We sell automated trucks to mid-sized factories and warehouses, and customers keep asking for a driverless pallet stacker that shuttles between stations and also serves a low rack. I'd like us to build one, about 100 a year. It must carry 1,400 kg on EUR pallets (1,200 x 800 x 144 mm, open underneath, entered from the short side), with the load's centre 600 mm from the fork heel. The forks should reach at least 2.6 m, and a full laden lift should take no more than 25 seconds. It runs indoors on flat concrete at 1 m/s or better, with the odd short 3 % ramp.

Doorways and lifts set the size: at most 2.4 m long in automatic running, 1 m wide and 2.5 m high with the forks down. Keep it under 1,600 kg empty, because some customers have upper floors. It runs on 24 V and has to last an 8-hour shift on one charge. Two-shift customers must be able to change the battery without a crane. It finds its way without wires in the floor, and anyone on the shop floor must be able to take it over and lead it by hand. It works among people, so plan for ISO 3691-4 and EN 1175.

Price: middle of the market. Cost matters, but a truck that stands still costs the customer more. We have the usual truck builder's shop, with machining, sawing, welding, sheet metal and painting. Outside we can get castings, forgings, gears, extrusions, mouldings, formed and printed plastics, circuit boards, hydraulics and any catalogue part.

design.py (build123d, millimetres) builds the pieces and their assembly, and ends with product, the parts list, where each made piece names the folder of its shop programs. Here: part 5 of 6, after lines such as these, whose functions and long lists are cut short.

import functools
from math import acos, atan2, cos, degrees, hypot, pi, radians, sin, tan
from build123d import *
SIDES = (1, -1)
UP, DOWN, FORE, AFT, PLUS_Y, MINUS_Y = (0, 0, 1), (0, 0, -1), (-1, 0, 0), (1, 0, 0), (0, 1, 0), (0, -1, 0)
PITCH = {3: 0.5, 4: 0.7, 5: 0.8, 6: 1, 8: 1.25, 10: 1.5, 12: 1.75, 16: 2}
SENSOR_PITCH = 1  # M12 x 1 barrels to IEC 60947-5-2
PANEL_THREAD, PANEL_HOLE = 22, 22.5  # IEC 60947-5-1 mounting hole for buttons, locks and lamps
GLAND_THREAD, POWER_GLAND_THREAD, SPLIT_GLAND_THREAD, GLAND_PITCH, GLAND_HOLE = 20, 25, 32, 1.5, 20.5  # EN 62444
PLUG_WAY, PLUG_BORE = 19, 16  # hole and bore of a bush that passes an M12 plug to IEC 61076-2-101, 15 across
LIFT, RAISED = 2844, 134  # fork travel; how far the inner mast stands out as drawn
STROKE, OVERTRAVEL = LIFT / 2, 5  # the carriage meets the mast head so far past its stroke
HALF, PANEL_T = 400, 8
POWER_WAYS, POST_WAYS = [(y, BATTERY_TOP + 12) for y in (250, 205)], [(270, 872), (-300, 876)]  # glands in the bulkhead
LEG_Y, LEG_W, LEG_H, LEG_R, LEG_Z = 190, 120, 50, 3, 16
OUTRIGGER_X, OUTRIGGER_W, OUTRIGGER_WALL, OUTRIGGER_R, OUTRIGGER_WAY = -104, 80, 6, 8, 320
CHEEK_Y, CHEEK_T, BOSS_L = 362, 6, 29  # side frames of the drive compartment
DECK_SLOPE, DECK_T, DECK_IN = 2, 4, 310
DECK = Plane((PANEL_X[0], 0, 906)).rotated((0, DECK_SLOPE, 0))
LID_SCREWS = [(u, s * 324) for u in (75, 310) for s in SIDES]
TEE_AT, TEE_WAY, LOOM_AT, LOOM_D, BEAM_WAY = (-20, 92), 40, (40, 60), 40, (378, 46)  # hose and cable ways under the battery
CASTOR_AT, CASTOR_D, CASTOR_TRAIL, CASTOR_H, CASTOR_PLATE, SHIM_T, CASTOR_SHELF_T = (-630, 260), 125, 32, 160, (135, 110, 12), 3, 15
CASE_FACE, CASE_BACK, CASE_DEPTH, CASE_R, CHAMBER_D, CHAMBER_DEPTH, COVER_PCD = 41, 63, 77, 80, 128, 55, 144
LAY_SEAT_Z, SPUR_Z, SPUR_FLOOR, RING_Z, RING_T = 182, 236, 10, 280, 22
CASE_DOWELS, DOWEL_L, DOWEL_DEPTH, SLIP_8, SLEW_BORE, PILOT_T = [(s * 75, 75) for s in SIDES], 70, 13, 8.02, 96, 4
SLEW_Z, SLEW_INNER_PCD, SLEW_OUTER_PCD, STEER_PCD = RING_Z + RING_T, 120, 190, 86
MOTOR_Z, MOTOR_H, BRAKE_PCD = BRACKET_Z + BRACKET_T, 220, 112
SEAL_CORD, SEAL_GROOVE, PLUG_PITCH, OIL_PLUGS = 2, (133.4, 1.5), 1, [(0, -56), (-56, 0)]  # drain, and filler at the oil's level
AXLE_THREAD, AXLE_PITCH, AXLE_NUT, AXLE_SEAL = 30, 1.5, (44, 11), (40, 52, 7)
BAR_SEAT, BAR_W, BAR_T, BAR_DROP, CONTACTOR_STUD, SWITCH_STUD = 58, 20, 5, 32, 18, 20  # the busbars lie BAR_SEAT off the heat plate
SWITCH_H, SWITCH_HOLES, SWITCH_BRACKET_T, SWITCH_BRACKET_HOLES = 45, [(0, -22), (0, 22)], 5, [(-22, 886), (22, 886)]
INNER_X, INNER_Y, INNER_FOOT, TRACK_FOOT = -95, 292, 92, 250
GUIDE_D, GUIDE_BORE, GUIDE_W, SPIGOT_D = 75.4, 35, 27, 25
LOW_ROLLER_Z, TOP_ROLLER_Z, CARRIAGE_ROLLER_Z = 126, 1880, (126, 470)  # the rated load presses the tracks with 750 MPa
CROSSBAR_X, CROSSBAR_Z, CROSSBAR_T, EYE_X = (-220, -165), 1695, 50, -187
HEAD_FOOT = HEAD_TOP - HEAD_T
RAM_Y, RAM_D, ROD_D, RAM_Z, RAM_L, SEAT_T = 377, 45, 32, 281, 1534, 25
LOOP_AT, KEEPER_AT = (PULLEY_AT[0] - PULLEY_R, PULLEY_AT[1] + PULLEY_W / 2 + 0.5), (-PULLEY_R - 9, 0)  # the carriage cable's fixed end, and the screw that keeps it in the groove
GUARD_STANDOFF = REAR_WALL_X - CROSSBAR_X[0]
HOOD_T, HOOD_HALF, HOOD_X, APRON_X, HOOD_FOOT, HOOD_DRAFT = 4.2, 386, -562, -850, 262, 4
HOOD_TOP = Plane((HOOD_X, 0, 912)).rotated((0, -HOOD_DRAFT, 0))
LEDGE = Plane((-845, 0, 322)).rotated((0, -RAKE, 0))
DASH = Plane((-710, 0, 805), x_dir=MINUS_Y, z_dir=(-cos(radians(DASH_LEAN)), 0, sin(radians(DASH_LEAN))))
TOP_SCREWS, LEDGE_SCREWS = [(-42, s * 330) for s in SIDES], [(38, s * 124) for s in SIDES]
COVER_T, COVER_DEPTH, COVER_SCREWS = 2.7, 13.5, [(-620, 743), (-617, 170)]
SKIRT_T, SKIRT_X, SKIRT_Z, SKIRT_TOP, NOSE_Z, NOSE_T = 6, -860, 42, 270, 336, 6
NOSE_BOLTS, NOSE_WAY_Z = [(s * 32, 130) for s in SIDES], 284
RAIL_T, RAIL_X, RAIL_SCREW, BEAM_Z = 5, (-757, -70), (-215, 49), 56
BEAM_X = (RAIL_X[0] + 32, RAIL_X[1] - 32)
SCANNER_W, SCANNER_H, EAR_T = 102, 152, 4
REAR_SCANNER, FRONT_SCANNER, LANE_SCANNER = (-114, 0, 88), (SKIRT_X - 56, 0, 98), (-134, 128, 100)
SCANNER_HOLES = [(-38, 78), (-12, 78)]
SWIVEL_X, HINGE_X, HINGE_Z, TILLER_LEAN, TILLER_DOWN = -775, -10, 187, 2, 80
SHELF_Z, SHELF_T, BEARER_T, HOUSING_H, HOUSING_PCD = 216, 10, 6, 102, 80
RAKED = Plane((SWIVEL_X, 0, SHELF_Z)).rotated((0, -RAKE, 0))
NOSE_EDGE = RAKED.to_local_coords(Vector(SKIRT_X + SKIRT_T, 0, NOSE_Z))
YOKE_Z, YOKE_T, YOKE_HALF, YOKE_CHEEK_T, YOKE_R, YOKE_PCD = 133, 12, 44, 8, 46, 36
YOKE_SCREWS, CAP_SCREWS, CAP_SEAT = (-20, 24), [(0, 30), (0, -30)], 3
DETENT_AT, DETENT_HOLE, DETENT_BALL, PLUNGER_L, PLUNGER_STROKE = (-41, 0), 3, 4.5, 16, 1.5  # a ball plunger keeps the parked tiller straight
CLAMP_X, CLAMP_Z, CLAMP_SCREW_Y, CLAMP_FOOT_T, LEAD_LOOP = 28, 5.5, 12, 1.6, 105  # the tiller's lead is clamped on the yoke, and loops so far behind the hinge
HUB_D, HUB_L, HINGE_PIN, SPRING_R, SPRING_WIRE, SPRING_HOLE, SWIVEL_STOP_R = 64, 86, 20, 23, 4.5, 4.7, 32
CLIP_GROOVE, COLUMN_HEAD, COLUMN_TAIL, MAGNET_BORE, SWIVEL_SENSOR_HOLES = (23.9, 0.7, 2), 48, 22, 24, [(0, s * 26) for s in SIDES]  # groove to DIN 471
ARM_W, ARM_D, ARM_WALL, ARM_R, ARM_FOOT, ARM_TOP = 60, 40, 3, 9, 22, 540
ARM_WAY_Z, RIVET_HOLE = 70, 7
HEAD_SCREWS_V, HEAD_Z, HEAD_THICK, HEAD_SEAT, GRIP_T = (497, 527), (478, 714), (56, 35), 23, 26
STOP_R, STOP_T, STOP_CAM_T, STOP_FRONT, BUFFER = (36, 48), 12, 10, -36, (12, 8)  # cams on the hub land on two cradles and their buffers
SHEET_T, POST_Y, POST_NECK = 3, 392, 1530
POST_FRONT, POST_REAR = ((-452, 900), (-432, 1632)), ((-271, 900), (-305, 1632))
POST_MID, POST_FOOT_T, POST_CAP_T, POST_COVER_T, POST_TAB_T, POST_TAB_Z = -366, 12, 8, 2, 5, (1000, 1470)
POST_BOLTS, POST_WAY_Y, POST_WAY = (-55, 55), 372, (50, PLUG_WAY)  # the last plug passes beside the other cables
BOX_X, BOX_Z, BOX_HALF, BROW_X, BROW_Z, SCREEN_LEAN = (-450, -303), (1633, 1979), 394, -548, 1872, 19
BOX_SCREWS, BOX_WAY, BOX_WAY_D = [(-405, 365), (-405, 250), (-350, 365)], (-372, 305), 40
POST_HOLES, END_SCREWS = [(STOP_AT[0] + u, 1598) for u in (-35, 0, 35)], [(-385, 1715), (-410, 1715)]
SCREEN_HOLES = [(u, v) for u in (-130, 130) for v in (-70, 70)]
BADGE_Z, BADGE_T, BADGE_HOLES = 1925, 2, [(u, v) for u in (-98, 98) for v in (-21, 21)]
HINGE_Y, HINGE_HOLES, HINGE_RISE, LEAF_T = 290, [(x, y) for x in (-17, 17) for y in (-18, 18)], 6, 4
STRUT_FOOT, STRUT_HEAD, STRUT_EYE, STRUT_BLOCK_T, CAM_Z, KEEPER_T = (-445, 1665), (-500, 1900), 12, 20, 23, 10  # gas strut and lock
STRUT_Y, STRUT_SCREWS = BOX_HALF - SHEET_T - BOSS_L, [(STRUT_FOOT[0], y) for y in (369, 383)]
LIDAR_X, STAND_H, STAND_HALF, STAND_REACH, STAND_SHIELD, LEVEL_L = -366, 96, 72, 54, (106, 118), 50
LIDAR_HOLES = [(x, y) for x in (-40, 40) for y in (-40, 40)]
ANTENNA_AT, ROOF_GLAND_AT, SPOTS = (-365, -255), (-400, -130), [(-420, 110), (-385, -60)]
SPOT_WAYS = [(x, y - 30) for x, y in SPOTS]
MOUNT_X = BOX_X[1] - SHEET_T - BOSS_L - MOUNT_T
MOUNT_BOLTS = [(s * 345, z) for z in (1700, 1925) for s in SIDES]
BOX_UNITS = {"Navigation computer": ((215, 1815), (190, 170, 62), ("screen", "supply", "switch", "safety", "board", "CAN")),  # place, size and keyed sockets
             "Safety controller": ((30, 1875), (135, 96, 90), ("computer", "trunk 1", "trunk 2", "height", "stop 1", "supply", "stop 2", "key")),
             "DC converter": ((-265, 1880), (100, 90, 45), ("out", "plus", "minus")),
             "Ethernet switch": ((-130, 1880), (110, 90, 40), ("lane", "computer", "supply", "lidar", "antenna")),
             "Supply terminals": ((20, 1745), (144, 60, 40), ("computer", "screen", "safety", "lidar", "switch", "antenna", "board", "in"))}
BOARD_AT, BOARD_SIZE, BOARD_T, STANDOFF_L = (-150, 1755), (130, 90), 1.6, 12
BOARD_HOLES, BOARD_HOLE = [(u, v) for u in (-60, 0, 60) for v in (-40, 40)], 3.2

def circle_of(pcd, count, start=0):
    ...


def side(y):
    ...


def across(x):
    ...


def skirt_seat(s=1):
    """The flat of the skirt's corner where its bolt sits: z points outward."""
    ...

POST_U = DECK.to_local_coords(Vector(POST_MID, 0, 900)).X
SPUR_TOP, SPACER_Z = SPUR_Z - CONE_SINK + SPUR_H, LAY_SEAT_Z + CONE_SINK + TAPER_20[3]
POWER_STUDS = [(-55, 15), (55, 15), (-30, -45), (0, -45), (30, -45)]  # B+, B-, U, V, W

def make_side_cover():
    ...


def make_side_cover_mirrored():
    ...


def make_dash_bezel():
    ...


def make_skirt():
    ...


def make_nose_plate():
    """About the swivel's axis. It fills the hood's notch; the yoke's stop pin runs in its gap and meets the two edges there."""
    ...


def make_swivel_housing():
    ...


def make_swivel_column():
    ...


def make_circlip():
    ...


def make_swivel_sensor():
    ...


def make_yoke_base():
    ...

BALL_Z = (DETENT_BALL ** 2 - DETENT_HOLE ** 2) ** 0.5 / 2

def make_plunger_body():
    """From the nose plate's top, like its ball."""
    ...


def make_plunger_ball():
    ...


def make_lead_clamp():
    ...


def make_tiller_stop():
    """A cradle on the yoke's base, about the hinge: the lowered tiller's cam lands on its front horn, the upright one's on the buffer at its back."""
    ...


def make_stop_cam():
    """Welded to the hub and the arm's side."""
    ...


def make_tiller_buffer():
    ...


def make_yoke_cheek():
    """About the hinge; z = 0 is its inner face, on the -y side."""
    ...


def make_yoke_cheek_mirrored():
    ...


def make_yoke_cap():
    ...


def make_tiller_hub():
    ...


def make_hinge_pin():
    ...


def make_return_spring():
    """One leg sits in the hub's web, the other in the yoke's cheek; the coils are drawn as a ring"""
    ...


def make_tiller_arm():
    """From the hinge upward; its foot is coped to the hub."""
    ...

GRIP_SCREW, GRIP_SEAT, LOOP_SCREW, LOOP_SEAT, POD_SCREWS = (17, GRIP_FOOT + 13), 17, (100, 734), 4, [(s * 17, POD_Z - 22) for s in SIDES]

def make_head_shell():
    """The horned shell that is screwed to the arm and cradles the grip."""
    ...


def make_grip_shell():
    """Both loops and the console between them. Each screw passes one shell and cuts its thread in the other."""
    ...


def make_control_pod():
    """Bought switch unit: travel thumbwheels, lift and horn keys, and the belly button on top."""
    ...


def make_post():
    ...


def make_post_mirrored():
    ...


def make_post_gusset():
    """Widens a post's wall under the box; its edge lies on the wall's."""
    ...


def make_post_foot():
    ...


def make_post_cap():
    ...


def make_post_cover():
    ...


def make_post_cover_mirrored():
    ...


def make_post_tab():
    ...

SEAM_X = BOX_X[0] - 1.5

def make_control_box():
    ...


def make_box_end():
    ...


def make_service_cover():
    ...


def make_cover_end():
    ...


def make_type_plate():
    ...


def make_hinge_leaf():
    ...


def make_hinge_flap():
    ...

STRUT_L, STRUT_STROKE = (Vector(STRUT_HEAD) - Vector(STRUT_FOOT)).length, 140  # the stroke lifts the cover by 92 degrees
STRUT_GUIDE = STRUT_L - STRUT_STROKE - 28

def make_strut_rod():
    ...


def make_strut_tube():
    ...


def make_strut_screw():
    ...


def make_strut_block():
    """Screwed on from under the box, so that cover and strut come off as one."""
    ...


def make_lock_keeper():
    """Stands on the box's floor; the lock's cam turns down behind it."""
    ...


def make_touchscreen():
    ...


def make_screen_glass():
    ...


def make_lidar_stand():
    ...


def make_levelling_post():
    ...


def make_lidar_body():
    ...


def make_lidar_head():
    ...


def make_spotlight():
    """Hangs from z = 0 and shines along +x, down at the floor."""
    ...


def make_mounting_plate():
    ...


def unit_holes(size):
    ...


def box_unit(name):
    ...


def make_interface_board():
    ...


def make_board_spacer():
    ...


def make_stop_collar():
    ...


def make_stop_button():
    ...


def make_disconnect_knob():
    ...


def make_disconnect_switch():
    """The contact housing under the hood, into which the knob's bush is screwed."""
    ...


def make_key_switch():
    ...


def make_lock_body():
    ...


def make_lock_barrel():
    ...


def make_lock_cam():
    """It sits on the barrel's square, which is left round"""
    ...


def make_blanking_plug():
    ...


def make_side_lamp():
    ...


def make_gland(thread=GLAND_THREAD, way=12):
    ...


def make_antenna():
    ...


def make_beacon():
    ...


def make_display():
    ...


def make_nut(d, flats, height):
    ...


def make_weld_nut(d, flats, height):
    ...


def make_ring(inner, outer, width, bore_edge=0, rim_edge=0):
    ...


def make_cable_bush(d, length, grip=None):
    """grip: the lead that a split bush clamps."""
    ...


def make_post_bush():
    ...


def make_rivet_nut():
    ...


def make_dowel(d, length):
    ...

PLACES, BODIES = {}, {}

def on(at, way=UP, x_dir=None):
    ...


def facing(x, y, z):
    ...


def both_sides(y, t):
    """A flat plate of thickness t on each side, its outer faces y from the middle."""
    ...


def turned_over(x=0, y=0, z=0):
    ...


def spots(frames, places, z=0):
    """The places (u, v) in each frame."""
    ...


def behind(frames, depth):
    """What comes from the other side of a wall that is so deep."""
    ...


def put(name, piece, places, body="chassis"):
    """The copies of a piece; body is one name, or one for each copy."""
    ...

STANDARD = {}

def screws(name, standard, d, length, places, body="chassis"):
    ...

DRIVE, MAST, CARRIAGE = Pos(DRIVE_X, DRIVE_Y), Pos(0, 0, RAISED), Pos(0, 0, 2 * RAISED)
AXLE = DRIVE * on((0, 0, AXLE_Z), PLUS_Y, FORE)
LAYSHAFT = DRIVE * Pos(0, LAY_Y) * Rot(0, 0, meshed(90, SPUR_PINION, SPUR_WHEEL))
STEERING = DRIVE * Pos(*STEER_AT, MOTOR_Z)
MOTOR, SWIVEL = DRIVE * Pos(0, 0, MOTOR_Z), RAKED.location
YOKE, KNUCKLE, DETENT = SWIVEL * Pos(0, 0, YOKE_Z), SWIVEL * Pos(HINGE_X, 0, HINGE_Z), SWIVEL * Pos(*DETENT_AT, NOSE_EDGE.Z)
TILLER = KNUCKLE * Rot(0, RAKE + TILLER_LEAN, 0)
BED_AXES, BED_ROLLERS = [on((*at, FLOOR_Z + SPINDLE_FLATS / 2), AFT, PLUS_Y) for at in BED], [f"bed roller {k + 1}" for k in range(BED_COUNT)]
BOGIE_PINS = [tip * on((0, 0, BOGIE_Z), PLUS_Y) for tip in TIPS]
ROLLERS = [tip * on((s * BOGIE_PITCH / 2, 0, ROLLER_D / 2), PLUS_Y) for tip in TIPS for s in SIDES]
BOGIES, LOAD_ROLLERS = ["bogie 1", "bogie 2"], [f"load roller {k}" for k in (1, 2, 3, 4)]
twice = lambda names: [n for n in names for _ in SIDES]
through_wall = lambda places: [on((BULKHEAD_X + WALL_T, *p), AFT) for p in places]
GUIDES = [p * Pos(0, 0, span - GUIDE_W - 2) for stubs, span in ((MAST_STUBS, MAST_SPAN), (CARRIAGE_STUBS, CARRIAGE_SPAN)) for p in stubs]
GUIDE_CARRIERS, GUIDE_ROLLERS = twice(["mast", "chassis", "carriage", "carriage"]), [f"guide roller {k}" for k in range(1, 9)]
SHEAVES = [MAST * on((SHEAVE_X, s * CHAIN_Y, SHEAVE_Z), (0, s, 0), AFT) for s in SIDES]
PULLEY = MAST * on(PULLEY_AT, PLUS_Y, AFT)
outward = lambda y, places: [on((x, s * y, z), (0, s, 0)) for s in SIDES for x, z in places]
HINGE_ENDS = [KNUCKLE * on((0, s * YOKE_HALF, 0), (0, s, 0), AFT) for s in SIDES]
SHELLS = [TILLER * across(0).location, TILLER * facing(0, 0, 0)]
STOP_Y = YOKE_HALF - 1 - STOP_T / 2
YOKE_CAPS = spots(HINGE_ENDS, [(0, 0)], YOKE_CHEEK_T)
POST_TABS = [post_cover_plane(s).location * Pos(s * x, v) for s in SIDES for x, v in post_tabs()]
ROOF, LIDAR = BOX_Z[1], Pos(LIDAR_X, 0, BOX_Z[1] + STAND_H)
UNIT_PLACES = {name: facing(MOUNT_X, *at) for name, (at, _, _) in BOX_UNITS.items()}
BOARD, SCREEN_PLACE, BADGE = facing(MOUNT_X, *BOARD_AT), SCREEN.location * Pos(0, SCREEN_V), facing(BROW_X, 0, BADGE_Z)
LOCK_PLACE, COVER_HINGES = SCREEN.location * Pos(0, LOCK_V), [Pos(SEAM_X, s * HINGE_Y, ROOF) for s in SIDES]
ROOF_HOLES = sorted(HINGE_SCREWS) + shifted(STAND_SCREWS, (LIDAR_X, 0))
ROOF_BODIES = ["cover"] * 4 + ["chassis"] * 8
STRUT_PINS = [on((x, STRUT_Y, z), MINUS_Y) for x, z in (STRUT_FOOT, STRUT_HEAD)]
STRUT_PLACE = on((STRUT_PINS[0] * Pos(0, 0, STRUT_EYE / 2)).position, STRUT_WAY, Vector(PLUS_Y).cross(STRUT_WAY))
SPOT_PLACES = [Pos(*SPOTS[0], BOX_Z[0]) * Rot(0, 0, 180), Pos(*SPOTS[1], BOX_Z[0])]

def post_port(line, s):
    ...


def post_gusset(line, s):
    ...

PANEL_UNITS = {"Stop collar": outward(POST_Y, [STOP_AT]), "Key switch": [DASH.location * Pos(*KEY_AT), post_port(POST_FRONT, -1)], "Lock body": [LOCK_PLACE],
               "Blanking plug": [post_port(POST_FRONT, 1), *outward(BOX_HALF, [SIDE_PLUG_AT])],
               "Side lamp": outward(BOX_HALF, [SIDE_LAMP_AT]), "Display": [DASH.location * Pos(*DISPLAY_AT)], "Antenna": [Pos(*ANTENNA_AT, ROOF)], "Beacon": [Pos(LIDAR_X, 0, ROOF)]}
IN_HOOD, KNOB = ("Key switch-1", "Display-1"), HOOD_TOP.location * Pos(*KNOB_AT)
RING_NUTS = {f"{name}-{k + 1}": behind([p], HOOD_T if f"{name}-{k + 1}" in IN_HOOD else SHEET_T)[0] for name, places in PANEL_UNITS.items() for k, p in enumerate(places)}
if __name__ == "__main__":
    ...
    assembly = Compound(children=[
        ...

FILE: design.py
        *put("Hood washer", make_ring(6.4, 18, 1.6), spots(HOOD_TOP.location, TOP_SCREWS) + spots(LEDGE.location, LEDGE_SCREWS)),  # Hood washer
        *screws("Hood screw", "ISO7380", 6, 12, spots(PLACES["Hood washer"], [(0, 0)], 1.6)),  # Hood screw
        *put("Dash bezel", make_dash_bezel(), DASH.location * Pos(0, 0, 0.05)),  # Dash bezel
        *put("Side cover", make_side_cover(), side(COVER_DEPTH - HALF).location),  # Side cover
        *put("Side cover mirrored", make_side_cover_mirrored(), side(HALF - COVER_DEPTH).location),  # Side cover mirrored
        *screws("Side cover screw", "ISO7380", 8, 20, outward(HALF, COVER_SCREWS[:1]) + outward(HALF + RAIL_T, COVER_SCREWS[1:])),  # Side cover screw
        *put("Skirt", make_skirt(), Pos()),  # Skirt
        *put("Skirt bush", make_cable_bush(PLUG_WAY, SKIRT_T + 1.5), facing(SKIRT_X, 0, NOSE_WAY_Z)),  # Skirt bush
        *put("Nose plate", make_nose_plate(), SWIVEL * Pos(0, 0, NOSE_EDGE.Z - NOSE_T)),  # Nose plate
        *put("Detent seat", make_ring(DETENT_HOLE, 6, 8), behind([DETENT], 0)),  # Detent seat
        *screws("Nose screw", "ISO7380", 10, 16, [facing(SKIRT_X, *p) for p in NOSE_BOLTS]),  # Nose screw
        *screws("Skirt screw", "ISO7380", 10, 20, [skirt_seat(s).location for s in SIDES]),  # Skirt screw
        *put("Skirt nut", make_weld_nut(10, 17, 8), behind(PLACES["Skirt screw"], SKIRT_T + CHEEK_T)),  # Skirt nut

        *put("Swivel housing", make_swivel_housing(), SWIVEL),  # Swivel housing
        *screws("Housing screw", "ISO4762", 6, 20, spots(SWIVEL, circle_of(HOUSING_PCD, 4, 45), 10)),  # Housing screw
        *put("Swivel column", make_swivel_column(), SWIVEL, "yoke"),  # Swivel column
        *put("Circlip", make_circlip(), SWIVEL * Pos(0, 0, CLIP_GROOVE[2] - 1.2), "yoke"),  # Circlip
        *put("Sensor magnet", make_ring(MAGNET_BORE, 32, 10, bore_edge=0.5), SWIVEL * Pos(0, 0, -COLUMN_TAIL), "yoke"),  # Sensor magnet
        *put("Swivel sensor", make_swivel_sensor(), behind([SWIVEL], SHELF_T)),  # Swivel sensor
        *screws("Swivel sensor screw", "ISO4762", 4, 20, spots(PLACES["Swivel sensor"], SWIVEL_SENSOR_HOLES, 14)),  # Swivel sensor screw
        *put("Yoke base", make_yoke_base(), YOKE, "yoke"),  # Yoke base
        *put("Swivel stop", make_dowel(8, 24), YOKE * Pos(SWIVEL_STOP_R, 0, YOKE_T - 24), "yoke"),  # Swivel stop
        *screws("Yoke screw", "ISO10642", 6, 20, spots(YOKE, circle_of(YOKE_PCD, 4, 45), YOKE_T) + [YOKE * p for p in outward(YOKE_HALF + YOKE_CHEEK_T, [(HINGE_X + u, YOKE_T / 2) for u in YOKE_SCREWS])], "yoke"),  # Yoke screw
        *put("Yoke bush", make_cable_bush(PLUG_WAY, YOKE_T - 0.5), YOKE * Pos(0, 0, YOKE_T), "yoke"),  # Yoke bush
        *put("Lead clamp", make_lead_clamp(), YOKE * Pos(CLAMP_X, 0, YOKE_T), "yoke"),  # Lead clamp
        *screws("Lead clamp screw", "ISO4762", 4, 10, spots(PLACES["Lead clamp"], [(0, CLAMP_SCREW_Y)], CLAMP_FOOT_T), "yoke"),  # Lead clamp screw
        *put("Plunger body", make_plunger_body(), DETENT, "yoke"),  # Plunger body
        *put("Plunger ball", make_plunger_ball(), DETENT, "detent"),  # Plunger ball
        *put("Yoke cheek", make_yoke_cheek(), KNUCKLE * side(-YOKE_HALF).location, "yoke"),  # Yoke cheek
        *put("Yoke cheek mirrored", make_yoke_cheek_mirrored(), KNUCKLE * side(YOKE_HALF).location, "yoke"),  # Yoke cheek mirrored
        *put("Hinge bush", make_ring(HINGE_PIN + 0.08, HINGE_PIN + 3, YOKE_CHEEK_T), HINGE_ENDS, "yoke"),  # Hinge bush
        *put("Tiller stop", make_tiller_stop(), [KNUCKLE * side(s * STOP_Y).location for s in SIDES], "yoke"),  # Tiller stop
        *put("Tiller buffer", make_tiller_buffer(), [KNUCKLE * Pos(sum(STOP_R) / 2, s * STOP_Y, -BUFFER[1]) for s in SIDES], "yoke"),  # Tiller buffer
        *put("Yoke cap", make_yoke_cap(), YOKE_CAPS, "yoke"),  # Yoke cap
        *screws("Yoke cap screw", "ISO4762", 4, 10, spots(YOKE_CAPS, CAP_SCREWS, CAP_SEAT), "yoke"),  # Yoke cap screw
        *put("Right-hand spring", make_return_spring(), KNUCKLE * on((0, 0, 0), PLUS_Y, AFT), "tiller"),  # Right-hand spring
        *put("Left-hand spring", make_return_spring(), KNUCKLE * on((0, 0, 0), MINUS_Y, AFT), "tiller"),  # Left-hand spring
        *put("Tiller hub", make_tiller_hub(), KNUCKLE * side(0).location, "tiller"),  # Tiller hub
        *put("Hinge pin", make_hinge_pin(), KNUCKLE * side(0).location, "tiller"),  # Hinge pin
        *put("Tiller arm", make_tiller_arm(), TILLER, "tiller"),  # Tiller arm
        *put("Stop cam", make_stop_cam(), [KNUCKLE * p for p in both_sides(ARM_W / 2 + STOP_CAM_T, STOP_CAM_T)], "tiller"),  # Stop cam
        *put("Arm bush", make_cable_bush(PLUG_WAY, ARM_WALL + 1, grip=5), TILLER * on((ARM_D / 2, 0, ARM_WAY_Z), AFT), "tiller"),  # Arm bush
        *put("Small bush", make_cable_bush(PLUG_WAY, OUTRIGGER_WALL + 1), [*outward(HALF + RAIL_T, [(x, BEAM_WAY[1]) for x in BEAM_X]),
             *(facing(OUTRIGGER_X - OUTRIGGER_W / 2, s * OUTRIGGER_WAY, LEG_Z + LEG_H / 2) for s in SIDES), *spots(Pos(), SPOT_WAYS, BOX_Z[0] + SHEET_T)]),  # Small bush
        *put("Head shell", make_head_shell(), SHELLS, "tiller"),  # Head shell
        *put("Grip shell", make_grip_shell(), SHELLS, "tiller"),  # Grip shell
        *put("Control pod", make_control_pod(), TILLER, "tiller"),  # Control pod
        *put("Rivet nut", make_rivet_nut(), spots(SHELLS, [(0, z) for z in HEAD_SCREWS_V], ARM_D / 2), "tiller"),  # Rivet nut
        *screws("Head screw", "ISO7380", 5, 16, spots(SHELLS, [(0, z) for z in HEAD_SCREWS_V], HEAD_SEAT), "tiller"),  # Head screw
        *screws("Grip screw", "TAPPING", 4.2, 13, spots(SHELLS, [LOOP_SCREW], LOOP_SEAT) + spots(SHELLS, POD_SCREWS, GRIP_T / 2 + 5), "tiller"),  # Grip screw
        *screws("Shell screw", "TAPPING", 4.2, 25, spots(SHELLS, [GRIP_SCREW], GRIP_SEAT), "tiller"),  # Shell screw

        *put("Post", make_post(), Pos()),  # Post
        *put("Post mirrored", make_post_mirrored(), Pos()),  # Post mirrored
        *put("Post gusset", make_post_gusset(), [post_gusset(line, s) for s in SIDES for line in (POST_FRONT, POST_REAR)]),  # Post gusset
        *put("Post foot", make_post_foot(), spots(DECK.location, [(POST_U, s * POST_WAY_Y) for s in SIDES])),  # Post foot
        *screws("Post bolt", "ISO4762", 10, 16, behind(spots(PLACES["Post foot"], [(u, 0) for u in POST_BOLTS]), DECK_T)),  # Post bolt
        *put("Post bush", make_post_bush(), behind(PLACES["Post foot"], DECK_T)),  # Post bush
        *put("Post cap", make_post_cap(), turned_over(z=BOX_Z[0] - POST_CAP_T / 2)),  # Post cap
        *put("Post tab", make_post_tab(), behind(POST_TABS, POST_COVER_T)),  # Post tab
        *put("Post cover", make_post_cover(), Pos()),  # Post cover
        *put("Post cover mirrored", make_post_cover_mirrored(), Pos()),  # Post cover mirrored
        *screws("Post cover screw", "ISO7380", 5, 8, POST_TABS),  # Post cover screw
        *put("Control box", make_control_box(), Pos()),  # Control box
        *put("Box bush", make_cable_bush(BOX_WAY_D, SHEET_T + POST_CAP_T + 1), [Pos(BOX_WAY[0], s * BOX_WAY[1], BOX_Z[0] + SHEET_T) for s in SIDES]),  # Box bush
        *put("Box end", make_box_end(), both_sides(BOX_HALF, SHEET_T)),  # Box end
        *screws("Box end screw", "ISO7380", 4, 6, outward(BOX_HALF, END_SCREWS)),  # Box end screw
        *screws("Box screw", "ISO4762", 8, 12, spots(Pos(), [(x, s * y) for s in SIDES for x, y in BOX_SCREWS] + SPOTS, BOX_Z[0] + SHEET_T)),  # Box screw
        *put("Service cover", make_service_cover(), Pos(), "cover"),  # Service cover
        *put("Cover end", make_cover_end(), both_sides(BOX_HALF, SHEET_T), "cover"),  # Cover end
        *put("Hinge leaf", make_hinge_leaf(), COVER_HINGES),  # Hinge leaf
        *put("Hinge flap", make_hinge_flap(), COVER_HINGES, "cover"),  # Hinge flap
        *screws("Roof screw", "ISO7380", 5, 12, spots(Pos(), ROOF_HOLES[:8], ROOF + LEAF_T) + spots(Pos(), ROOF_HOLES[8:], ROOF + SHEET_T), ROOF_BODIES),  # Roof screw
        *put("Weld nut", make_weld_nut(5, 10, 4), behind(spots(Pos(), ROOF_HOLES, ROOF), SHEET_T) + behind(spots(DECK.location, LID_SCREWS), DECK_T), ROOF_BODIES + ["chassis"] * 4),  # Weld nut

        *put("Strut rod", make_strut_rod(), STRUT_PLACE, "strut rod"),  # Strut rod
        *put("Strut tube", make_strut_tube(), STRUT_PLACE, "strut tube"),  # Strut tube
        *put("Strut screw", make_strut_screw(), STRUT_PINS, ["chassis", "cover"]),  # Strut screw
        *put("Strut block", make_strut_block(), Pos()),  # Strut block
        *screws("Strut block screw", "ISO7380", 5, 12, [on((*p, BOX_Z[0]), DOWN) for p in STRUT_SCREWS]),  # Strut block screw
        *put("Lock keeper", make_lock_keeper(), side(KEEPER_T / 2).location),  # Lock keeper
        *put("Lock body", make_lock_body(), LOCK_PLACE, "cover"),  # Lock body
        *put("Lock barrel", make_lock_barrel(), LOCK_PLACE, "lock"),  # Lock barrel
        *put("Lock cam", make_lock_cam(), behind([LOCK_PLACE], CAM_Z), "lock"),  # Lock cam
        *screws("Cam screw", "ISO7380", 6, 10, behind([LOCK_PLACE], CAM_Z + SHEET_T), "lock"),  # Cam screw
        *put("Type plate", make_type_plate(), BADGE, "cover"),  # Type plate
        *screws("Type plate screw", "ISO7380", 3, 6, spots(BADGE, BADGE_HOLES, BADGE_T), "cover"),  # Type plate screw
        *put("Touchscreen", make_touchscreen(), SCREEN_PLACE, "cover"),  # Touchscreen
        *put("Screen glass", make_screen_glass(), SCREEN_PLACE, "cover"),  # Screen glass
        *screws("Screen screw", "ISO4762", 4, 8, behind(spots(SCREEN_PLACE, SCREEN_HOLES), SHEET_T), "cover"),  # Screen screw
        *put("Lidar stand", make_lidar_stand(), Pos(LIDAR_X, 0, ROOF)),  # Lidar stand
        *put("Levelling post", make_levelling_post(), spots(LIDAR, LIDAR_HOLES)),  # Levelling post
        *put("Lidar body", make_lidar_body(), LIDAR * Pos(0, 0, LEVEL_L)),  # Lidar body
        *put("Lidar head", make_lidar_head(), LIDAR * Pos(0, 0, LEVEL_L)),  # Lidar head
        *screws("Lidar screw", "ISO4762", 5, 60, behind(spots(LIDAR, LIDAR_HOLES), SHEET_T)),  # Lidar screw
        *put("Spotlight", make_spotlight(), SPOT_PLACES),  # Spotlight
        *put("Stop collar", make_stop_collar(), PANEL_UNITS["Stop collar"]),  # Stop collar
        *put("Stop button", make_stop_button(), PANEL_UNITS["Stop collar"]),  # Stop button
        *put("Gland", make_gland(), [post_port(POST_REAR, s) for s in SIDES] + [Pos(*ROOF_GLAND_AT, ROOF), Pos(*LOOP_AT, CROSSBAR_Z + CROSSBAR_T), *through_wall(POST_WAYS[1:])]),  # Gland
        *put("Gland nut", make_nut(GLAND_THREAD, 26, 6), behind(PLACES["Gland"][:3], SHEET_T)),  # Gland nut
        *put("Key switch", make_key_switch(), PANEL_UNITS["Key switch"]),  # Key switch
        *put("Blanking plug", make_blanking_plug(), PANEL_UNITS["Blanking plug"]),  # Blanking plug
        *put("Side lamp", make_side_lamp(), PANEL_UNITS["Side lamp"]),  # Side lamp
        *put("Disconnect knob", make_disconnect_knob(), KNOB),  # Disconnect knob
        *put("Disconnect switch", make_disconnect_switch(), behind([KNOB], HOOD_T)),  # Disconnect switch
        *put("Display", make_display(), PANEL_UNITS["Display"]),  # Display
        *put("Antenna", make_antenna(), PANEL_UNITS["Antenna"]),  # Antenna
        *put("Beacon", make_beacon(), PANEL_UNITS["Beacon"]),  # Beacon
        *put("Ring nut", make_nut(PANEL_THREAD, 27, 6), list(RING_NUTS.values()), ["cover" if n == "Lock body-1" else "chassis" for n in RING_NUTS]),  # Ring nut
        *put("Mounting plate", make_mounting_plate(), across(MOUNT_X).location),  # Mounting plate
        *screws("Mounting screw", "ISO7380", 8, 16, [facing(MOUNT_X, *p) for p in MOUNT_BOLTS]),  # Mounting screw
        *put("Navigation computer", box_unit("Navigation computer"), UNIT_PLACES["Navigation computer"]),  # Navigation computer
        *put("Safety controller", box_unit("Safety controller"), UNIT_PLACES["Safety controller"]),  # Safety controller
        *put("DC converter", box_unit("DC converter"), UNIT_PLACES["DC converter"]),  # DC converter
        *put("Ethernet switch", box_unit("Ethernet switch"), UNIT_PLACES["Ethernet switch"]),  # Ethernet switch
        *put("Supply terminals", box_unit("Supply terminals"), UNIT_PLACES["Supply terminals"]),  # Supply terminals
        *screws("Box unit screw", "ISO7380", 4, 8, [p for name, (_, size, _) in BOX_UNITS.items() for p in spots(UNIT_PLACES[name], unit_holes(size), 3)]),  # Box unit screw
        *put("Board spacer", make_board_spacer(), spots(BOARD, BOARD_HOLES)),  # Board spacer
        *put("Interface board", make_interface_board(), BOARD * Pos(0, 0, STANDOFF_L)),  # Interface board
        *screws("Board screw", "ISO7380", 3, 6, spots(BOARD, BOARD_HOLES, STANDOFF_L + BOARD_T)),  # Board screw
    ])

    BLUE, GREY, BLACK, ZINC, STEEL = "#172ea0 paint", "#2f3031 paint", "#1c1c1d plastic", "zinc steel", "steel"
    S235, S355, C45, IRON = "mild steel S235", "structural steel S355", "steel C45", "cast iron"

    def made(material, finish, *names):
        return {n: {"folder": n.lower().replace(" ", "_"), "material": material, "finish": finish} for n in names}

    def bought(name, finish, grams, *threads, material="steel"):
        return {"bought": name, "finish": finish, "material": material, "grams": grams, **({"threads": [t for group in threads for t in group]} if threads else {})}

    def threads(d, places, way, depth, male=False, pitch=None):
        return [{"male": male, "d": d, "pitch": pitch or PITCH[d], "from": list(p), "to": list(Vector(p) + Vector(way) * depth)} for p in places]

    at_z = lambda places, z=0: [(x, y, z) for x, y in places]
    stem = threads(PANEL_THREAD, [(0, 0, 0)], DOWN, 22, True, 1.5)
    barrel = threads(12, [(0, 0, 0)], DOWN, 46, True, SENSOR_PITCH)
    panel = lambda name, finish, grams: bought(name, finish, grams, stem, material="PA6")
    MOTOR_NAME, GEARMOTOR = "AC traction motor 24 V 1.5 kW, 2400 rpm, hollow shaft", "AC steering motor 24 V 0.25 kW with gearhead 50:1 and multi-turn absolute safety encoder"
    BEVELS, SLEWING = "spiral bevel gearbox set 7:39, hardened and lapped, splined bore", "four-point slewing bearing 96 x 216 x 37, sealed"
    RAM, CASTOR = "single-acting hydraulic cylinder 32 x 1422, 250 bar, with burst valve", "swivel castor 125 x 50, polyurethane, 600 kg"
    GUIDE, SHEAVE = "mast guide roller bearing 35 x 75.4 x 27, sealed", "mast chain sheave bearing 20 x 86 x 28"
    SCANNER, LIDAR_NAME, STOP = "safety laser scanner 270 degrees, 24 V 6 W, two OSSD outputs", "2D navigation lidar 360 degrees, 24 V 10 W", "emergency stop button 22 mm, two break contacts"
    SCREEN_NAME, SPRINGS, ANGLE_SENSOR = "panel touchscreen 12 inch, 24 V 15 W", ["Right-hand spring", "Left-hand spring"], "hollow-shaft Hall angle sensor with magnet ring, two channels, 24 V"
    HINGE, LOCK, STRUT = "flat hinge 54 x 56", "quarter-turn lock 22 mm with handle and detent", "gas strut 8/18, 350 N, 140 stroke, with eyes"
    BED_NAME, PLUNGER = "battery roller 30 x 150 on needle bearings, 300 kg, spindle 12 with flat ends", "spring ball plunger M8 x 16, 36 to 60 N, with thread lock"

    pieces = {
        **made(S235, BLUE, "Bulkhead", "Side panel", "Rear wall", "Battery floor", "Battery stop", "Leg nose", "Chassis cheek", "Castor shelf", "Tiller shelf", "Hood bearer", "Cover bracket",
               "Cover bracket mirrored", "Deck lug", "Deck rail", "Deck rail mirrored", "Skirt", "Nose plate", "Tiller arm", "Tiller hub", "Boss"),
        **made(S355, BLUE, "Cross plate", "Leg", "Leg cheek", "Outrigger", "Leg tie", "Bogie plate", "Stop cam"),
        **made(S355, GREY, "Drive deck", "Drive back", "Drive gusset", "Outer upright", "Outer upright mirrored", "Roller post", "Foot bar", "Mast lug", "Crossbar", "Lifting eye", "Guard lug", "Ram seat",
               "Inner upright", "Inner upright mirrored", "Inner tie", "Mast head", "Sheave lug", "Pulley bracket", "Carriage plate", "Backrest", "Carriage cheek",
               "Anchor block", "Fork spine", "Fork nose", "Mast stub", "Carriage stub", "Yoke base", "Tiller stop", "Yoke cheek", "Yoke cheek mirrored"),
        **made(S235, GREY, "Fork", "Top strap", "Middle strap", "Ram guard", "Scanner ear", "Nose guard", "Side rail", "Front barrier guard", "Rear barrier guard", "Post", "Post mirrored",
               "Post gusset", "Post foot", "Post cap", "Post tab", "Post cover", "Post cover mirrored", "Control box", "Box end", "Service cover", "Cover end", "Lock keeper", "Lidar stand", "Window plate"),
        **made(C45, ZINC, "Roller axle", "Bogie pin", "Sheave pin", "Pulley pin", "Hinge pin", "Swivel column", "Swivel housing"),
        **made(C45, STEEL, "Ring gear", "Lay spacer", "Pilot ring"),
        **made("alloy steel 42CrMo4", STEEL, "Wheel axle", "Spur wheel", "Input pinion", "Steering pinion"),
        **made(IRON, GREY, "Spur case", "Bevel case", "Axle cover", "Wheel hub"),
        **made(S235, ZINC, "Ram pipe", "Mounting plate", "Castor shim", "Strut block", "Battery latch", "Steering cam", "Switch bracket"),
        **made("aluminium 5052-H32", "aluminium", "Heat plate", "Type plate"),
        **made("aluminium 6061-T6", "aluminium", "Levelling post"),
        **made("copper", "tin", "Link bar", "Plus bar"),
        **made("ABS", "#434546 plastic", "Hood", "Battery lid"),
        **made("ABS", "#172ea0 plastic", "Side cover", "Side cover mirrored", "Dash bezel"),
        **made("PA12", "#2c2d2f plastic", "Guard cap", "Cable pulley"),
        **made("PA6-GF30", "#2c2d2f plastic", "Grip shell", "Yoke cap"),
        **made("PA6-GF30", "#172ea0 plastic", "Head shell"),
        **made("PC", "clear", "Mast guard"),
        **made("acetal (POM)", BLACK, "Side pad"),
        **made("FR4", "green", "Interface board"),
        **{name: {"bought": standard} for name, standard in STANDARD.items()},
        **{f"{use} bearing {ring}": {"bought": f"BEARING {size}"} for use, size in (("Roller", 6204), ("Shaft", 6005)) for ring in ("inner", "outer")},
        "Pinion pin": {"bought": "ISO2338 5x24"}, "Anchor nut": {"bought": "ISO4032 M16"}, "Cover seal": {"bought": f"ORING {CHAMBER_D}x{SEAL_CORD}"},
        "Mast washer": {"bought": "ISO7089 M12"}, "Contactor nut": {"bought": "ISO4032 M8"}, "Controller nut": {"bought": "ISO4032 M6"},
        **{name: bought(f"hardened dowel pin ISO 8734 {size} m6", STEEL, grams, material="bearing steel 100Cr6")
           for name, size, grams in (("Swivel stop", "8 x 24", 9), ("Case dowel", f"8 x {DOWEL_L}", 27))},
        "Circlip": {**bought("circlip DIN 471 25 x 1.2", "blackened steel", 2, material="spring steel"), "flexible": True},
        "Weld nut": bought("hexagon weld nut DIN 929 M5", STEEL, 2, threads(5, [(0, 0, 0)], UP, 4)), "Skirt nut": bought("hexagon weld nut DIN 929 M10", STEEL, 10, threads(10, [(0, 0, 0)], UP, 8)),
        "Rivet nut": bought("blind rivet nut M5, knurled, flush", ZINC, 2, threads(5, [(0, 0, -ARM_WALL)], DOWN, 12 - ARM_WALL)),
        "Oil plug": bought("taper socket plug DIN 906 M10 x 1", ZINC, 4, threads(10, [(0, 0, 0)], DOWN, 8, True, PLUG_PITCH)),
        "Pin washer": bought("washer DIN 9021 8.4", "blackened steel", 6), "Pad shim": bought("fender washer 13 x 30 x 2", ZINC, 9), "Gear washer": bought("fender washer 6.4 x 25 x 2", ZINC, 7),
        "Key": bought("parallel key DIN 6885 B 6 x 6 x 24", STEEL, 7), "Hinge bush": bought("wrapped plain bush 20 x 23 x 8, PTFE lined", "bronze", 6, material="bronze"),
        "Ram nut": bought("lock nut M20 x 1.5", ZINC, 35, threads(20, [(0, 0, 0)], UP, 10, pitch=1.5)),
        "Sensor nut": bought("lock nut M12 x 1", "nickel", 4, threads(12, [(0, 0, 0)], UP, 4, pitch=SENSOR_PITCH), material="brass"), "Hood washer": bought("washer DIN 9021 6.4", "blackened steel", 3),
        **{f"{name} bush": bought(f"push-in cable bush {d} x {d - 3}{', long' if name in ('Wall', 'Loom', 'Yoke') else ''}", BLACK, 2, material="PA6")
           for name, d in (("Small", PLUG_WAY), ("Wall", PLUG_WAY), ("Loom", LOOM_D), ("Skirt", PLUG_WAY), ("Yoke", PLUG_WAY), ("Box", BOX_WAY_D))},
        "Post bush": bought("oval push-in cable bush 50 x 19", BLACK, 4, material="PA6"), "Arm bush": bought("split strain relief bush 19 for a 5 mm lead", BLACK, 2, material="PA6"),
        "Lead clamp": bought("P-clip cable clamp for a 5 mm lead", BLACK, 1, material="PA6"),
        "Plunger body": bought(PLUNGER, "blackened steel", 4, threads(8, [(0, 0, 1)], UP, PLUNGER_L, True)), "Plunger ball": bought(PLUNGER, STEEL, 0.4, material="bearing steel 100Cr6"),
        "Detent seat": bought("hardened bush DIN 179 A 3 x 8", STEEL, 1.3, material="bearing steel 100Cr6"),
        "Bed spindle": bought(BED_NAME, ZINC, 155), "Bed roller": bought(BED_NAME, ZINC, 650),
        "Ring nut": bought("panel nut M22 x 1.5", BLACK, 3, threads(PANEL_THREAD, [(0, 0, 0)], UP, 6, pitch=1.5), material="PA6"),
        "Board spacer": bought("hexagon spacer M3 x 12, male and female", "brass", 2, threads(3, [(0, 0, 0)], DOWN, 5, True), threads(3, [(0, 0, STANDOFF_L)], DOWN, 8), material="brass"),
        "Guard spacer": bought("hexagon spacer M5 x 15, male and female", ZINC, 10, threads(5, [(0, 0, 0)], DOWN, 8, True), threads(5, [(0, 0, GUARD_STANDOFF)], DOWN, 10)),
        "Load roller": bought("polyurethane load roller 85 x 68 on a steel core", "#9a6a45 plastic", 1200, material="polyurethane"),
        "Drive tyre": bought("polyurethane tread 230 x 75 x 180, 92 Shore A", "#9a6a45 plastic", 1450, material="polyurethane"),
        "Castor plate": bought(CASTOR, ZINC, 1500), "Castor fork": bought(CASTOR, ZINC, 1400),
        "Castor wheel": bought(CASTOR, "#9a6a45 plastic", 1600, material="polyurethane"),
        "Slewing ring outer": bought(SLEWING, STEEL, 3400, threads(8, at_z(circle_of(SLEW_OUTER_PCD, 6, 30), 37), DOWN, 25)), "Slewing ring inner": bought(SLEWING, STEEL, 2600),
        **{f"{use} bearing {ring}": bought(f"taper roller bearing {size}", STEEL, grams)
           for use, size, rings in (("Taper", 32007, (80, 145)), ("Gear", 30204, (45, 80))) for ring, grams in zip(("outer", "inner"), rings)},
        "Axle shim": bought("shim pack DIN 988 50 x 62", STEEL, 6), "Gear shim": bought("shim pack DIN 988 37 x 47", STEEL, 4), "Roller spacer": bought("shim pack DIN 988 20 x 28", STEEL, 7),
        "Axle nut": bought("self-locking slotted shaft nut M30 x 1.5", ZINC, 60, threads(AXLE_THREAD, [(0, 0, 0)], UP, AXLE_NUT[1], pitch=AXLE_PITCH)),
        "Axle seal": bought("radial lip seal 40 x 52 x 7, NBR", "black rubber", 15, material="rubber NBR"),
        "Crown wheel": bought(BEVELS, STEEL, 1450), "Bevel pinion": bought(BEVELS, STEEL, 270, threads(6, [(0, 0, SPUR_TOP - 0.5)], DOWN, 17.5)),
        "Traction stator": bought(MOTOR_NAME, "aluminium", 15000, threads(6, at_z(circle_of(BRAKE_PCD, 3), MOTOR_H), DOWN, 14)), "Traction rotor": bought(MOTOR_NAME, STEEL, 7000),
        "Brake": bought("spring-applied disc brake 16 N m, 24 V 30 W, with varistor and two-channel safety shaft encoder", "blackened steel", 3400),
        "Steering motor": bought(GEARMOTOR, "black paint", 4800), "Steering shaft": bought(GEARMOTOR, STEEL, 400, threads(6, [(0, 0, 0.5)], UP, 15.5)),
        "Ring sensor": bought("inductive steering reference sensor M12, 4 mm range, 24 V", "nickel", 30, barrel),
        "Mast switch": bought("inductive safety switch M12, 4 mm range, two OSSD outputs, 24 V", "nickel", 35, barrel),
        "Fork sensor": bought("photoelectric sensor M12, 24 V", BLACK, 25, barrel), "Load sensor": bought("photoelectric sensor M12 with side lead, 24 V", BLACK, 25, barrel),
        "Motor controller": bought("AC motor controller 24 V 250 A, CAN, with brake and valve outputs", BLACK, 1700, threads(6, at_z(POWER_STUDS[:1], BAR_SEAT), UP, 12, True), material="aluminium"),
        "Steering controller": bought("AC steering controller 24 V 70 A, two processors, CAN", BLACK, 1500, material="aluminium"),
        "Contactor": bought("sealed main contactor 24 V 400 A with mirror contact", BLACK, 650, threads(8, [(0, s * CONTACTOR_STUD, BAR_SEAT) for s in SIDES], UP, 20, True)),
        "Brake relay": bought("two-channel safety relay 24 V 6 A, two paths of force-guided contacts in series, with feedback contact", "#e9b90c plastic", 170, material="PA6"),
        "Main fuse": bought("strip fuse 250 A in its holder", BLACK, 160, material="bakelite"),
        "Branch fuses": bought("four-way fuse holder with fuses 4 A, 15 A, 5 A and 50 A, 32 V", BLACK, 110, material="PA6"),
        "Junction box": bought("junction box with four keyed M8 sockets, 24 V", BLACK, 180, material="PA6"),
        "Distribution box": bought("distribution box with 22 keyed M12 sockets, 24 V 4 A, with a 1 A electronic fuse in each outlet", BLACK, 700, material="PA6"),
        "Power pack": bought("hydraulic power pack 24 V 3 kW, gear pump 7.5 l/min, 230 bar relief, check and proportional lowering valves, pressure sensor, 6 l tank", "black paint", 23500),
        "Tee block": bought("hydraulic tee block G3/8 with flow control valve", ZINC, 1050),
        "Battery": bought("lead-acid traction battery 24 V 3 PzS 375 Ah in a side-change steel tray, with 320 A plug, charging socket with pilot break contact, and central filling", "#47494b paint", 330000),
        "Lid seal": bought("self-adhesive EPDM foam strip 15 x 9", "black rubber", 12, material="foam"),
        "Ram barrel": bought(RAM, GREY, 6800, threads(20, [(0, 0, 0)], DOWN, 40, True, 1.5)),
        "Ram rod": bought(RAM, "chrome", 9800, threads(12, [(0, 0, HEAD_FOOT - RAM_Z)], DOWN, 26)),
        "Guide roller inner": bought(GUIDE, STEEL, 155), "Guide roller outer": bought(GUIDE, STEEL, 480),
        "Sheave inner": bought(SHEAVE, STEEL, 120), "Sheave outer": bought(SHEAVE, "blackened steel", 620),
        "Chain anchor": bought("leaf chain anchor M16 for BL444", "blackened steel", 190, threads(16, [(0, 0, -20)], DOWN, 92, True)),
        "Height encoder": bought("absolute safety draw-wire encoder 2 m, two channels, 24 V", "#1b86c8 plastic", 350, material="aluminium"),
        "Wire end": bought("swivel wire end M5 for a draw-wire encoder", STEEL, 5, threads(5, [(0, 0, 0)], DOWN, 9, True)),
        "Tiller buffer": bought("polyurethane buffer 12 x 8 with M4 stud", "black rubber", 2, threads(4, [(0, 0, 0)], DOWN, 6, True), material="polyurethane"),
        "Scanner body": bought(SCANNER, "#e9b90c paint", 950, *(threads(5, [(x, s * SCANNER_W / 2, z) for x, z in SCANNER_HOLES], (0, -s, 0), 9) for s in SIDES), material="aluminium"),
        "Scanner window": bought(SCANNER, BLACK, 250, material="PC"),
        "Lane scanner": bought("2D lane scanner 270 degrees, 24 V 4 W", "light grey plastic", 250,
                               threads(5, [(x + REAR_SCANNER[0] - LANE_SCANNER[0], 30, z + REAR_SCANNER[2] - LANE_SCANNER[2]) for x, z in SCANNER_HOLES], MINUS_Y, 9), material="aluminium"),
        "Light barrier": bought("safety light barrier head, 24 V", "#1b86c8 plastic", 40, threads(3, [(0, 22, z) for z in (-13, 13)], MINUS_Y, 8), material="zinc"),
        **{name: bought(f"{name[:-7].lower()} torsion spring, wire 4.5, 46 mean, 5.5 coils, axial legs, 15 degrees of preload", "blackened steel", 102, material="spring steel") for name in SPRINGS},
        "Control pod": bought("tiller head switch unit with thumbwheels, belly button and tilt sensor, 24 V, CAN", "#172ea0 plastic", 420, material="PA6"),
        "Swivel sensor": bought(ANGLE_SENSOR, BLACK, 45, material="PA6"), "Sensor magnet": bought(ANGLE_SENSOR, STEEL, 25),
        "Hinge leaf": bought(HINGE, "black paint", 40, material="zinc"), "Hinge flap": bought(HINGE, "black paint", 30, material="zinc"),
        "Lock body": bought(LOCK, BLACK, 35, stem, material="zinc"), "Lock barrel": bought(LOCK, BLACK, 25, threads(6, [(0, 0, -CAM_Z)], UP, 10), material="zinc"),
        "Lock cam": bought("straight cam 22 x 3 for a quarter-turn lock", ZINC, 10),
        "Strut rod": bought(STRUT, "chrome", 95), "Strut tube": bought(STRUT, "black paint", 130),
        "Strut screw": bought("shoulder screw ISO 7379 10 x 12, M8", "blackened steel", 20, threads(8, [(0, 0, 0)], DOWN, 13, True)),
        "Earthing strap": bought("conductive rubber earthing strap 25 x 3", "black rubber", 7, material="rubber"),
        "Touchscreen": bought(SCREEN_NAME, "light grey paint", 2200, threads(4, at_z(SCREEN_HOLES), UP, 7), material="aluminium"), "Screen glass": bought(SCREEN_NAME, "#9fb0bc plastic", 100, material="glass"),
        "Lidar body": bought(LIDAR_NAME, "#3a3c3e plastic", 600, threads(5, at_z(LIDAR_HOLES), UP, 10), material="aluminium"), "Lidar head": bought(LIDAR_NAME, BLACK, 200, material="PC"),
        "Spotlight": bought("LED floor spotlight 24 V 6 W", "black paint", 450, threads(8, [(0, 0, 0)], DOWN, 18), material="aluminium"),
        "Stop collar": panel(STOP, "#f0c010 plastic", 50), "Stop button": bought(STOP, "#d8281e plastic", 15, material="PA6"),
        "Gland": bought("cable gland M20 x 1.5", BLACK, 10, threads(GLAND_THREAD, [(0, 0, 0)], DOWN, 10, True, GLAND_PITCH), material="PA6"),
        "Power gland": bought("cable gland M25 x 1.5", BLACK, 16, threads(POWER_GLAND_THREAD, [(0, 0, 0)], DOWN, 10, True, GLAND_PITCH), material="PA6"),
        "Split gland": bought("split cable gland M32 x 1.5 for five plugged leads", BLACK, 28, threads(SPLIT_GLAND_THREAD, [(0, 0, 0)], DOWN, 10, True, GLAND_PITCH), material="PA6"),
        "Gland nut": bought("lock nut M20 x 1.5 for a gland", BLACK, 2, threads(GLAND_THREAD, [(0, 0, 0)], UP, 6, pitch=GLAND_PITCH), material="PA6"),
        "Key switch": panel("key switch 22 mm, 24 V", BLACK, 45), "Blanking plug": panel("blanking plug 22 mm", BLACK, 6),
        "Disconnect switch": bought("emergency battery disconnect switch 24 V 400 A", BLACK, 380, threads(PANEL_THREAD, [(0, 0, 0)], UP, 20, pitch=1.5),
                                    threads(5, at_z(SWITCH_HOLES, SWITCH_H), DOWN, 10), material="PA6"),
        "Disconnect knob": panel("mushroom knob with bush for the battery disconnect", "#d8281e plastic", 50), "Display": panel("truck display 24 V, CAN", BLACK, 180),
        "Side lamp": panel("LED warning lamp with buzzer 22 mm, 24 V 1 W", "light grey plastic", 25),
        "Antenna": panel("wireless access unit with dome antenna, 24 V", BLACK, 120), "Beacon": panel("LED beacon with sounder, 24 V 3 W", "#1f7a3c plastic", 90),
        "Navigation computer": bought("fanless industrial computer 24 V 40 W, with CAN and Ethernet ports", "aluminium", 2300, material="aluminium"),
        "Safety controller": bought("modular safety controller 24 V, dual-channel inputs and outputs, with motion monitor", "#e9b90c plastic", 600, material="PC"),
        "DC converter": bought("stabilising DC converter 24 V to 24 V 8 A, common minus", "aluminium", 550, material="aluminium"),
        "Ethernet switch": bought("industrial Ethernet switch, 8 ports, 24 V 5 W", BLACK, 400, material="aluminium"),
        "Supply terminals": bought("pluggable distribution block 24 V, seven outputs, each with its electronic fuse", "light grey plastic", 220, material="PA6"),
    }

    def copies(*names):
        """Copies by their own names, by a piece's name for all of them, or by (name, number, ...)."""
        out = []
        for n in names:
            out += [f"{n[0]}-{k}" for k in n[1:]] if isinstance(n, tuple) else [f"{n}-{k + 1}" for k in range(len(PLACES[n]))] if n in PLACES else [n]
        return out

    def joined(how, *pairs):
        """Pairs off two sets of copies in their order; the smaller set is shared out evenly."""
        out = []
        for a, b in pairs:
            a, b = (copies(*(n if isinstance(n, list) else [n])) for n in (a, b))
            many = max(len(a), len(b))
            out += [[a[k * len(a) // many], b[k * len(b) // many], how] for k in range(many)]
        return out

    INNERS, POSTS, RAILS, BRACKETS = ([n, f"{n} mirrored"] for n in ("Inner upright", "Post", "Deck rail", "Cover bracket"))
    OUTERS, CHEEKS = ([f"{n} mirrored", n] for n in ("Outer upright", "Yoke cheek"))
    joins = joined(  # MAG fillet welds
        "weld", ("Side panel", "Bulkhead"), ("Side panel", "Rear wall"), ("Side panel", "Battery floor"), ("Side panel", "Cross plate"), ("Battery floor", "Bulkhead"),
        ("Window plate", "Side panel-1"), ("Battery stop", "Side panel-1"), ("Battery stop", "Side panel-2"), (("Battery stop", 1, 2), "Bulkhead"),
        ("Skirt nut", "Chassis cheek"), ("Rear wall", "Cross plate"), ("Leg", "Bulkhead"), ("Leg", "Cross plate"), ("Leg cheek", "Leg"), ("Leg cheek", "Leg nose"), ("Outrigger", "Leg"), ("Outrigger", "Cross plate"), ("Leg tie", "Leg"),
        ("Chassis cheek", "Bulkhead"), ("Castor shelf", "Bulkhead"), ("Castor shelf", "Chassis cheek-1"), ("Tiller shelf", "Bulkhead"), ("Hood bearer", "Tiller shelf"),
        (BRACKETS, "Bulkhead"), (("Boss", 1, 3), BRACKETS), (("Boss", 2, 4), "Chassis cheek"), (("Deck lug", 1, 2, 5), "Bulkhead"), (("Deck lug", 3, 4), "Rear wall"),
        ("Drive back", "Drive deck"), ("Drive gusset", "Drive deck"), ("Drive gusset", "Drive back"),
        ("Roller post", OUTERS), (("Mast stub", 3, 4), OUTERS), ("Foot bar", OUTERS), ("Mast lug", OUTERS), ("Crossbar", OUTERS), ("Guard lug", OUTERS),
        ("Ram seat", OUTERS), ("Lifting eye", "Crossbar"), (("Scanner ear", 1, 2, 5), "Foot bar"),
        ("Inner tie", INNERS), ("Mast head", INNERS), (("Mast stub", 1, 2), INNERS), ("Sheave lug", "Mast head"), ("Pulley bracket", "Mast head"),
        ("Backrest", "Carriage plate"), ("Carriage cheek", "Carriage plate"), ("Carriage stub", "Carriage cheek"), ("Anchor block", "Carriage plate"), ("Anchor block", "Carriage cheek"),
        ("Fork spine", "Fork"), ("Fork spine", "Carriage plate"), ("Fork", "Carriage plate"), ("Fork nose", "Fork"),
        ("Nose plate", "Skirt"), (("Scanner ear", 3, 4), "Skirt"), ("Front barrier guard", "Side rail"), ("Rear barrier guard", "Side rail"), ("Tiller arm", "Tiller hub"),
        ("Stop cam", "Tiller hub"), ("Stop cam", "Tiller arm"), ("Tiller stop", "Yoke base"),
        ("Post gusset", POSTS), ("Post foot", POSTS), ("Post cap", POSTS), ("Post tab", POSTS), ("Box end", "Control box"), (("Boss", 5, 6, 7, 8), "Control box"), ("Cover end", "Service cover"),
        ("Boss-9", "Cover end-1"), ("Lock keeper", "Control box"), (("Weld nut", 1, 2, 3, 4), "Service cover"), (("Weld nut", *range(5, 13)), "Control box"),
        (("Weld nut", 13, 15, 14, 16), RAILS),
    ) + joined(
        "press", ("Roller bearing outer", "Load roller"), ("Roller bearing inner", "Roller axle"), ("Roller axle", ("Bogie plate", 1, 1, 3, 3)), ("Roller axle", ("Bogie plate", 2, 2, 4, 4)),
        ("Taper bearing outer", "Axle cover"), ("Axle seal", "Axle cover"), ("Taper bearing inner", "Wheel axle"), ("Gear bearing outer", "Bevel case"), ("Gear bearing inner-1", "Wheel axle"),
        (("Gear bearing inner", 2, 3), "Bevel pinion"), ("Crown wheel", "Wheel axle"), ("Pinion pin", "Traction rotor"),
        ("Pinion pin", "Input pinion"), ("Shaft bearing outer", ["Ring gear", "Swivel housing", "Swivel housing"]), ("Shaft bearing inner", ["Traction rotor", "Swivel column", "Swivel column"]),
        ("Guide roller inner", ["Mast stub", "Carriage stub"]), ("Sheave inner", "Sheave pin"), ("Swivel stop", "Yoke base"), ("Detent seat", "Nose plate"), ("Hinge bush", CHEEKS),
        ("Side pad", ["Mast stub", "Carriage stub"]), ("Case dowel", "Bevel case"), ("Pilot ring", "Drive deck"),
        ("Hinge pin", "Tiller hub"), ("Post bush", RAILS), ("Arm bush", "Tiller arm"), ("Yoke bush", "Yoke base"), (("Small bush", 1, 2, 3, 4), "Side rail"),
        (("Small bush", 5, 6), "Outrigger"), (("Small bush", 7, 8), "Control box"), ("Skirt bush", "Skirt"), ("Box bush", "Control box"), (["Loom bush", "Wall bush"], "Bulkhead"),
    )
    joins += joined("crimp", ("Rivet nut", "Tiller arm"), ("Ram pipe", "Ram barrel"))  # a pipe is held by the cutting ring of its ram's port
    joins += joined("glue", ("Dash bezel", "Hood"), ("Screen glass", "Touchscreen"), ("Sensor magnet", "Swivel column"), ("Lid seal", "Bulkhead"))
    joins += joined("glue", ("Drive tyre", "Wheel hub"))  # a wheel maker casts the tread on the primed hub

    def hinge(name, carrier, place, moves=None, **more):
        return {"name": name, "type": "hinge", "on": carrier, "moves": moves or name, "at": list(place.position), "axis": list(Plane(place).z_dir), **more}

    travel = [-RAISED, STROKE - RAISED]
    joints = [
        hinge("steering", "chassis", DRIVE * Pos(0, 0, SLEW_Z + 23), "drive unit", range=[-90, 90]), hinge("traction", "drive unit", AXLE, "drive wheel"),
        hinge("layshaft", "drive unit", LAYSHAFT * Pos(0, 0, SPUR_Z)), hinge("rotor", "drive unit", DRIVE * Pos(0, 0, SLEW_Z)), hinge("steering pinion", "chassis", STEERING),
        {"name": "lift", "type": "slide", "on": "chassis", "moves": "mast", "at": [INNER_X, 0, TOP_ROLLER_Z], "axis": UP, "range": travel},
        {"name": "carriage", "type": "slide", "on": "mast", "moves": "carriage", "at": [INNER_X, 0, CARRIAGE_ROLLER_Z[1] + 2 * RAISED], "axis": UP, "range": [travel[0], travel[1] + OVERTRAVEL]},
        hinge("tiller swivel", "chassis", SWIVEL * Pos(0, 0, HOUSING_H / 2), "yoke", range=[-90, 90], holds_by="hand"),
        hinge("tiller", "yoke", KNUCKLE * side(0).location, range=[0, TILLER_DOWN]),
        {"name": "detent", "type": "slide", "on": "yoke", "moves": "detent", "at": list((DETENT * Pos(0, 0, BALL_Z)).position), "axis": list(RAKED.z_dir), "range": [0, PLUNGER_STROKE]},
        *(hinge(name, "chassis", place) for name, place in zip(BED_ROLLERS, BED_AXES)),
        hinge("castor", "chassis", Pos(*CASTOR_AT, CASTOR_H - 20)), hinge("castor wheel", "castor", PLACES["Castor wheel"][0]),
        *(hinge(name, "chassis", pin, range=[-4, 4], holds_by="load") for name, pin in zip(BOGIES, BOGIE_PINS)),
        *(hinge(*given) for given in zip(LOAD_ROLLERS, twice(BOGIES), ROLLERS)),
        *(hinge(name, carrier, place * Pos(0, 0, GUIDE_W / 2)) for name, carrier, place in zip(GUIDE_ROLLERS, GUIDE_CARRIERS, GUIDES)),
        *(hinge(f"sheave {k + 1}", "mast", place) for k, place in enumerate(SHEAVES)), hinge("cable pulley", "mast", PULLEY),
        hinge("cover", "chassis", on((SEAM_X, 0, ROOF + HINGE_RISE), PLUS_Y)), hinge("strut rod", "chassis", on(STRUT_PLACE.position, PLUS_Y)),
        hinge("lock", "cover", LOCK_PLACE, range=[0, 90], holds_by=["Lock barrel-1", "Lock body-1"]),
        {"name": "strut", "type": "slide", "on": "strut rod", "moves": "strut tube", "at": list((STRUT_PLACE * Pos(0, 0, STRUT_GUIDE)).position), "axis": list(Plane(STRUT_PLACE).z_dir),
         "range": [0, STRUT_STROKE], "after": {"lock": 90}, "holds_by": ["Strut rod-1", "Strut tube-1"]},  # gas pressure, not friction, keeps the cover open
    ]

    def cable(d, *way, finish="black rubber", radius=None):
        """A cable round the corners of its way; a body's name carries the corners after it."""
        body, corners = "chassis", []
        for item in way:
            body, corners = (item, corners) if isinstance(item, str) else (body, corners + [(body, Vector(item))])
        runs = [b - a for (_, a), (_, b) in zip(corners, corners[1:])]
        through = [(*corners[0], runs[0])]
        for (body, p), into, out in zip(corners[1:], runs, runs[1:]):
            reach = (radius or 3.3 * d) * tan(radians(into.get_angle(out)) / 2)
            through += [(body, p - into.normalized() * reach, into), (body, p + out.normalized() * reach, out)]
        through.append((*corners[-1], runs[-1]))
        apart = [t for t, before in zip(through, [None, *through]) if not before or (t[1] - before[1]).length > 0.5]
        return {"d": d, "finish": finish, "through": [[body, list(p), list(way.normalized())] for body, p, way in apart]}
